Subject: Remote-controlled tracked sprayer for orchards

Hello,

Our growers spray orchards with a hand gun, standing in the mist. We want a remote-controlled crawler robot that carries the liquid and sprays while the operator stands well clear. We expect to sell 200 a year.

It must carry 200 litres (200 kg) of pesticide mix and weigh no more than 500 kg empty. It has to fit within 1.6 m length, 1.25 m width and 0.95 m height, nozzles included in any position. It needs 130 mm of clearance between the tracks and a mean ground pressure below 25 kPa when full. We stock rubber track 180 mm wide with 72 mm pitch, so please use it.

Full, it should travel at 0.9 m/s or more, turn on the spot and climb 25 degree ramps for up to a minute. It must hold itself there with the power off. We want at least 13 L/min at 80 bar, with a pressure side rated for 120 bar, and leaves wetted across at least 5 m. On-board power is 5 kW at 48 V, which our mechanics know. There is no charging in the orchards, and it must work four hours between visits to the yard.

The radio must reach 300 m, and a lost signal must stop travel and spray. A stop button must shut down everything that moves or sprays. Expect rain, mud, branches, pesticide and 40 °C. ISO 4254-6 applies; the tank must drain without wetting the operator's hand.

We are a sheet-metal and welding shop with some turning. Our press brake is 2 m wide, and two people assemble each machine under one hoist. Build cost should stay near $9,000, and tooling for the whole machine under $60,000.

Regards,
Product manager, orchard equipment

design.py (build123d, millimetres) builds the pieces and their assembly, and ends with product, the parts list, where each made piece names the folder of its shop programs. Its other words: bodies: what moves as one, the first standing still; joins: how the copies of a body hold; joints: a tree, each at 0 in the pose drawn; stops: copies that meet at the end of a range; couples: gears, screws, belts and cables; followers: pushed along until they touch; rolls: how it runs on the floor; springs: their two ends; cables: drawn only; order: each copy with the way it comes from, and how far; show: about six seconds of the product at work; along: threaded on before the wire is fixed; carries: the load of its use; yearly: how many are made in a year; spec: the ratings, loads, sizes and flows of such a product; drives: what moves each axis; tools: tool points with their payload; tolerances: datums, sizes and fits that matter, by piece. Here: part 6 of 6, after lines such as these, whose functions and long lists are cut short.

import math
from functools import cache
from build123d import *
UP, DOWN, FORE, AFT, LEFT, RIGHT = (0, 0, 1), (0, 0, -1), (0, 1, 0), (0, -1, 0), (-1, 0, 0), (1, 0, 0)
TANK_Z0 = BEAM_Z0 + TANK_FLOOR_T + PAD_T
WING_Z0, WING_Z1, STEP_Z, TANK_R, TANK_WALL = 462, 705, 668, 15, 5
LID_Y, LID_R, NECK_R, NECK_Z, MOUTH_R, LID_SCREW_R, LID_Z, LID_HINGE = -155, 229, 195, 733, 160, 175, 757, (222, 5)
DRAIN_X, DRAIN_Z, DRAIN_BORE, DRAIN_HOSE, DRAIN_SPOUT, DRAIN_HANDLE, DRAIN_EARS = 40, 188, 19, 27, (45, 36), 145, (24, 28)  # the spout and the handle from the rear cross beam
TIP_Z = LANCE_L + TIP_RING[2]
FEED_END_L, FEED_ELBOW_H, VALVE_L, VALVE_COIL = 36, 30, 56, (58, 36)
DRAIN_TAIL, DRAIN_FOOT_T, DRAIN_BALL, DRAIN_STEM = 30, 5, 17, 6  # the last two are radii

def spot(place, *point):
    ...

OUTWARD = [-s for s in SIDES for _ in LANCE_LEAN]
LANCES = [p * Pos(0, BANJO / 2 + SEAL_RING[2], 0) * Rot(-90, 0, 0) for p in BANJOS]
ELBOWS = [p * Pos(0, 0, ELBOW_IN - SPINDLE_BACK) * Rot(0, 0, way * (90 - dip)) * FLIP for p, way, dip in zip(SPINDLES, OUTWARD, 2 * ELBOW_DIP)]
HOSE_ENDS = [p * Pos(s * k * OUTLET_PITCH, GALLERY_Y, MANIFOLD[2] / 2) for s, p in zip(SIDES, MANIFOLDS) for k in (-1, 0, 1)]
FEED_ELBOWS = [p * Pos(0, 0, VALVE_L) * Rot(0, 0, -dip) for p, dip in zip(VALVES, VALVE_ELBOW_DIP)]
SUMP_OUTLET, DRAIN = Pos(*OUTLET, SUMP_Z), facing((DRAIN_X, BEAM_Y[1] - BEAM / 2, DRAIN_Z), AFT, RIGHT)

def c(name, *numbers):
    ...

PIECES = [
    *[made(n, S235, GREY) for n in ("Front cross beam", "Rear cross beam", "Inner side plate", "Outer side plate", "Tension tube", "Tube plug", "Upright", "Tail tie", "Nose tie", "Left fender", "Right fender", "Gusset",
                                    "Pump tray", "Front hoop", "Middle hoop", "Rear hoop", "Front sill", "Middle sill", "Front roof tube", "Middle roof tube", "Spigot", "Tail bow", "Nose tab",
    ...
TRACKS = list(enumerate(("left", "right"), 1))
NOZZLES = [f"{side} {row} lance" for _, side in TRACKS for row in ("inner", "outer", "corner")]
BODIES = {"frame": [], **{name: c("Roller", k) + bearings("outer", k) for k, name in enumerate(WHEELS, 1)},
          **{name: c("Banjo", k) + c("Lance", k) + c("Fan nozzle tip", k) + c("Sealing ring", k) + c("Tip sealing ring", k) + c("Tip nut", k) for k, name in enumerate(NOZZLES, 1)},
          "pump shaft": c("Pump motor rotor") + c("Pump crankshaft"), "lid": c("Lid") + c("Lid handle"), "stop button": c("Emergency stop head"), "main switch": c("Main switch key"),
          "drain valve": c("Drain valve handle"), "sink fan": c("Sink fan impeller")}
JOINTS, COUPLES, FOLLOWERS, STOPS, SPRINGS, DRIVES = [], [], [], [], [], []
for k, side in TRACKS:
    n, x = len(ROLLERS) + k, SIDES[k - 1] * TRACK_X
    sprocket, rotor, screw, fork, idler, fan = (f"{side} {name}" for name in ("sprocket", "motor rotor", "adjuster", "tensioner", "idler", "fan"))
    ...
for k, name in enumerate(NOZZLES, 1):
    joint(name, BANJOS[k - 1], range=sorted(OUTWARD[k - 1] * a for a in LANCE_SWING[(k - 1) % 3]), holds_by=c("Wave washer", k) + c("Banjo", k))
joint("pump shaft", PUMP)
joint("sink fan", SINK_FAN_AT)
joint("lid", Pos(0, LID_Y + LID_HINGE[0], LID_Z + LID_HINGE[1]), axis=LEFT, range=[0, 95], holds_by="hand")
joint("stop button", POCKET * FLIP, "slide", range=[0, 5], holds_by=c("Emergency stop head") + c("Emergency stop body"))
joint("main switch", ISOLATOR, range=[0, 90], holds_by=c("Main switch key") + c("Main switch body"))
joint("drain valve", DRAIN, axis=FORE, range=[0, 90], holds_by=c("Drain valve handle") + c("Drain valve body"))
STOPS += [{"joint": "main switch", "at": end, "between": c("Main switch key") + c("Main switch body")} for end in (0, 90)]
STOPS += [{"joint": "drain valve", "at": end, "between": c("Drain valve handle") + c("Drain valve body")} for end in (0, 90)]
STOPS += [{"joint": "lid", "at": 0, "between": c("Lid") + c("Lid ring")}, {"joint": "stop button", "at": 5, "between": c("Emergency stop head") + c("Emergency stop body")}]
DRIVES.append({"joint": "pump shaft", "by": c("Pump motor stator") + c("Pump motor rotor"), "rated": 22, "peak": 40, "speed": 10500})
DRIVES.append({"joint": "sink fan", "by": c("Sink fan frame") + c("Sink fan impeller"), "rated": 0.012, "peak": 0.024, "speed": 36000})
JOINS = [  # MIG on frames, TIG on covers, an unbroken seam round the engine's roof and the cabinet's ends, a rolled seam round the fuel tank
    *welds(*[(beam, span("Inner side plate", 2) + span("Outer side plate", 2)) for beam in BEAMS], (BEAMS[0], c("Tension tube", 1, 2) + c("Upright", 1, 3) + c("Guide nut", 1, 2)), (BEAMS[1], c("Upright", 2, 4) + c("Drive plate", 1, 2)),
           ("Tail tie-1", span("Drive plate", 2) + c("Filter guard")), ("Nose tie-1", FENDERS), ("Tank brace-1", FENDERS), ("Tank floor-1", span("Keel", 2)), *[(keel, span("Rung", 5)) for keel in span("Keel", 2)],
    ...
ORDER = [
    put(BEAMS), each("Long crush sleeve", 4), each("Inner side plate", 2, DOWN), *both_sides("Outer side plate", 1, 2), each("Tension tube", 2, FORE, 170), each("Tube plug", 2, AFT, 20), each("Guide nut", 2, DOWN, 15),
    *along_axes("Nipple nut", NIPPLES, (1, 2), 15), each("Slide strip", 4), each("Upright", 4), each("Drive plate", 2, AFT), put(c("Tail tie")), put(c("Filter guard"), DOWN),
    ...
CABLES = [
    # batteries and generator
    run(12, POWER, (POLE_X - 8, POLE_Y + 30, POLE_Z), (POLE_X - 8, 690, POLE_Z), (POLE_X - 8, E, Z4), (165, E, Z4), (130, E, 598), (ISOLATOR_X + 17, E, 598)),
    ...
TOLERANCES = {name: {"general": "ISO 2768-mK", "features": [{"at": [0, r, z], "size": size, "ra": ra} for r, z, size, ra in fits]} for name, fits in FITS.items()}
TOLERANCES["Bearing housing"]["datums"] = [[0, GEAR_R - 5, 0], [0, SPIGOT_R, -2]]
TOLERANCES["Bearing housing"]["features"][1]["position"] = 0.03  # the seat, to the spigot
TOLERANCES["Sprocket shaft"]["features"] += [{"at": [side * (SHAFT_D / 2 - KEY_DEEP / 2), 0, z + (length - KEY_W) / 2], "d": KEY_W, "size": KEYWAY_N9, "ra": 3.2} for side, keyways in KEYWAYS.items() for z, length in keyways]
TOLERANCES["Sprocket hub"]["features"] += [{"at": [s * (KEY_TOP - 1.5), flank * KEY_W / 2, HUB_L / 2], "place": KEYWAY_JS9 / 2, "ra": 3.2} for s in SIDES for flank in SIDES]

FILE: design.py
product = {
    "name": "Crawler agricultural spraying robot",
    "yearly": 200,
    "pieces": {name: piece for entry in PIECES for name, piece in entry.items()},
    "bodies": BODIES, "joins": JOINS, "joints": JOINTS, "stops": STOPS, "couples": COUPLES, "followers": FOLLOWERS, "springs": SPRINGS, "drives": DRIVES,
    "rolls": {"along": FORE, "wheels": [[f"{side} sprocket", f"Sprocket-{k}"] for k, side in TRACKS]},
    "tools": [{"on": "Spray tank-1", "at": [0, LID_Y, TANK_Z0 + TANK_WALL], "payload_kg": 200}],
    "carries": [{"on": ["Tank floor-1"], "newtons": 2000}],
    "tolerances": TOLERANCES,
    "cables": CABLES,
    "order": ORDER,
    "show": [{"move": {"lid": 90}, "seconds": 1}, {"move": {"lid": 0}, "seconds": 0.8},
             {"move": {name: way * a for name, way, a in zip(NOZZLES, OUTWARD, 2 * (25, 30, 60))}, "seconds": 1},
             {"move": {"roll": 1500, "pump shaft": 3600, "left fan": 3600, "right fan": 3600, "sink fan": 3600}, "seconds": 2.5, "steady": True},
             {"move": {name: 0 for name in NOZZLES}, "seconds": 0.8}],
    "spec": {"size": [1100, 1420, None], "grams": 380000,
             "volts": 48, "watts": 5000, "use": "vehicle, outdoor, wet",
             "loads": [*[{"joint": f"{side} sprocket", "newton_metres": 276} for _, side in TRACKS], *[{"in": copy, "bar": 120} for copy in c("Manifold") + c("Swivel spindle") + c("Lance")]],
             "flows": [{"of": "water", "bar": 120, "in": spot(ELBOWS[0], 0, -30, 20), "out": spot(LANCES[0], 0, 0, TIP_Z + 1), "bore": 2},
                       {"of": "water", "bar": 120, "in": spot(FEED_ELBOWS[0], FEED_END_L - 2, 0, FEED_ELBOW_H), "out": spot(HOSE_ENDS[0], 0, 0, 28), "bore": 5},
                       {"of": "water", "bar": 0.05, "in": spot(DRAIN, 0, 0, 2 - DRAIN_TAIL), "out": spot(DRAIN, 0, 2 - DRAIN_SPOUT[1], DRAIN_SPOUT[0]), "open": {"drain valve": 90}, "shut": {"drain valve": 0}, "bore": 15}]},
}
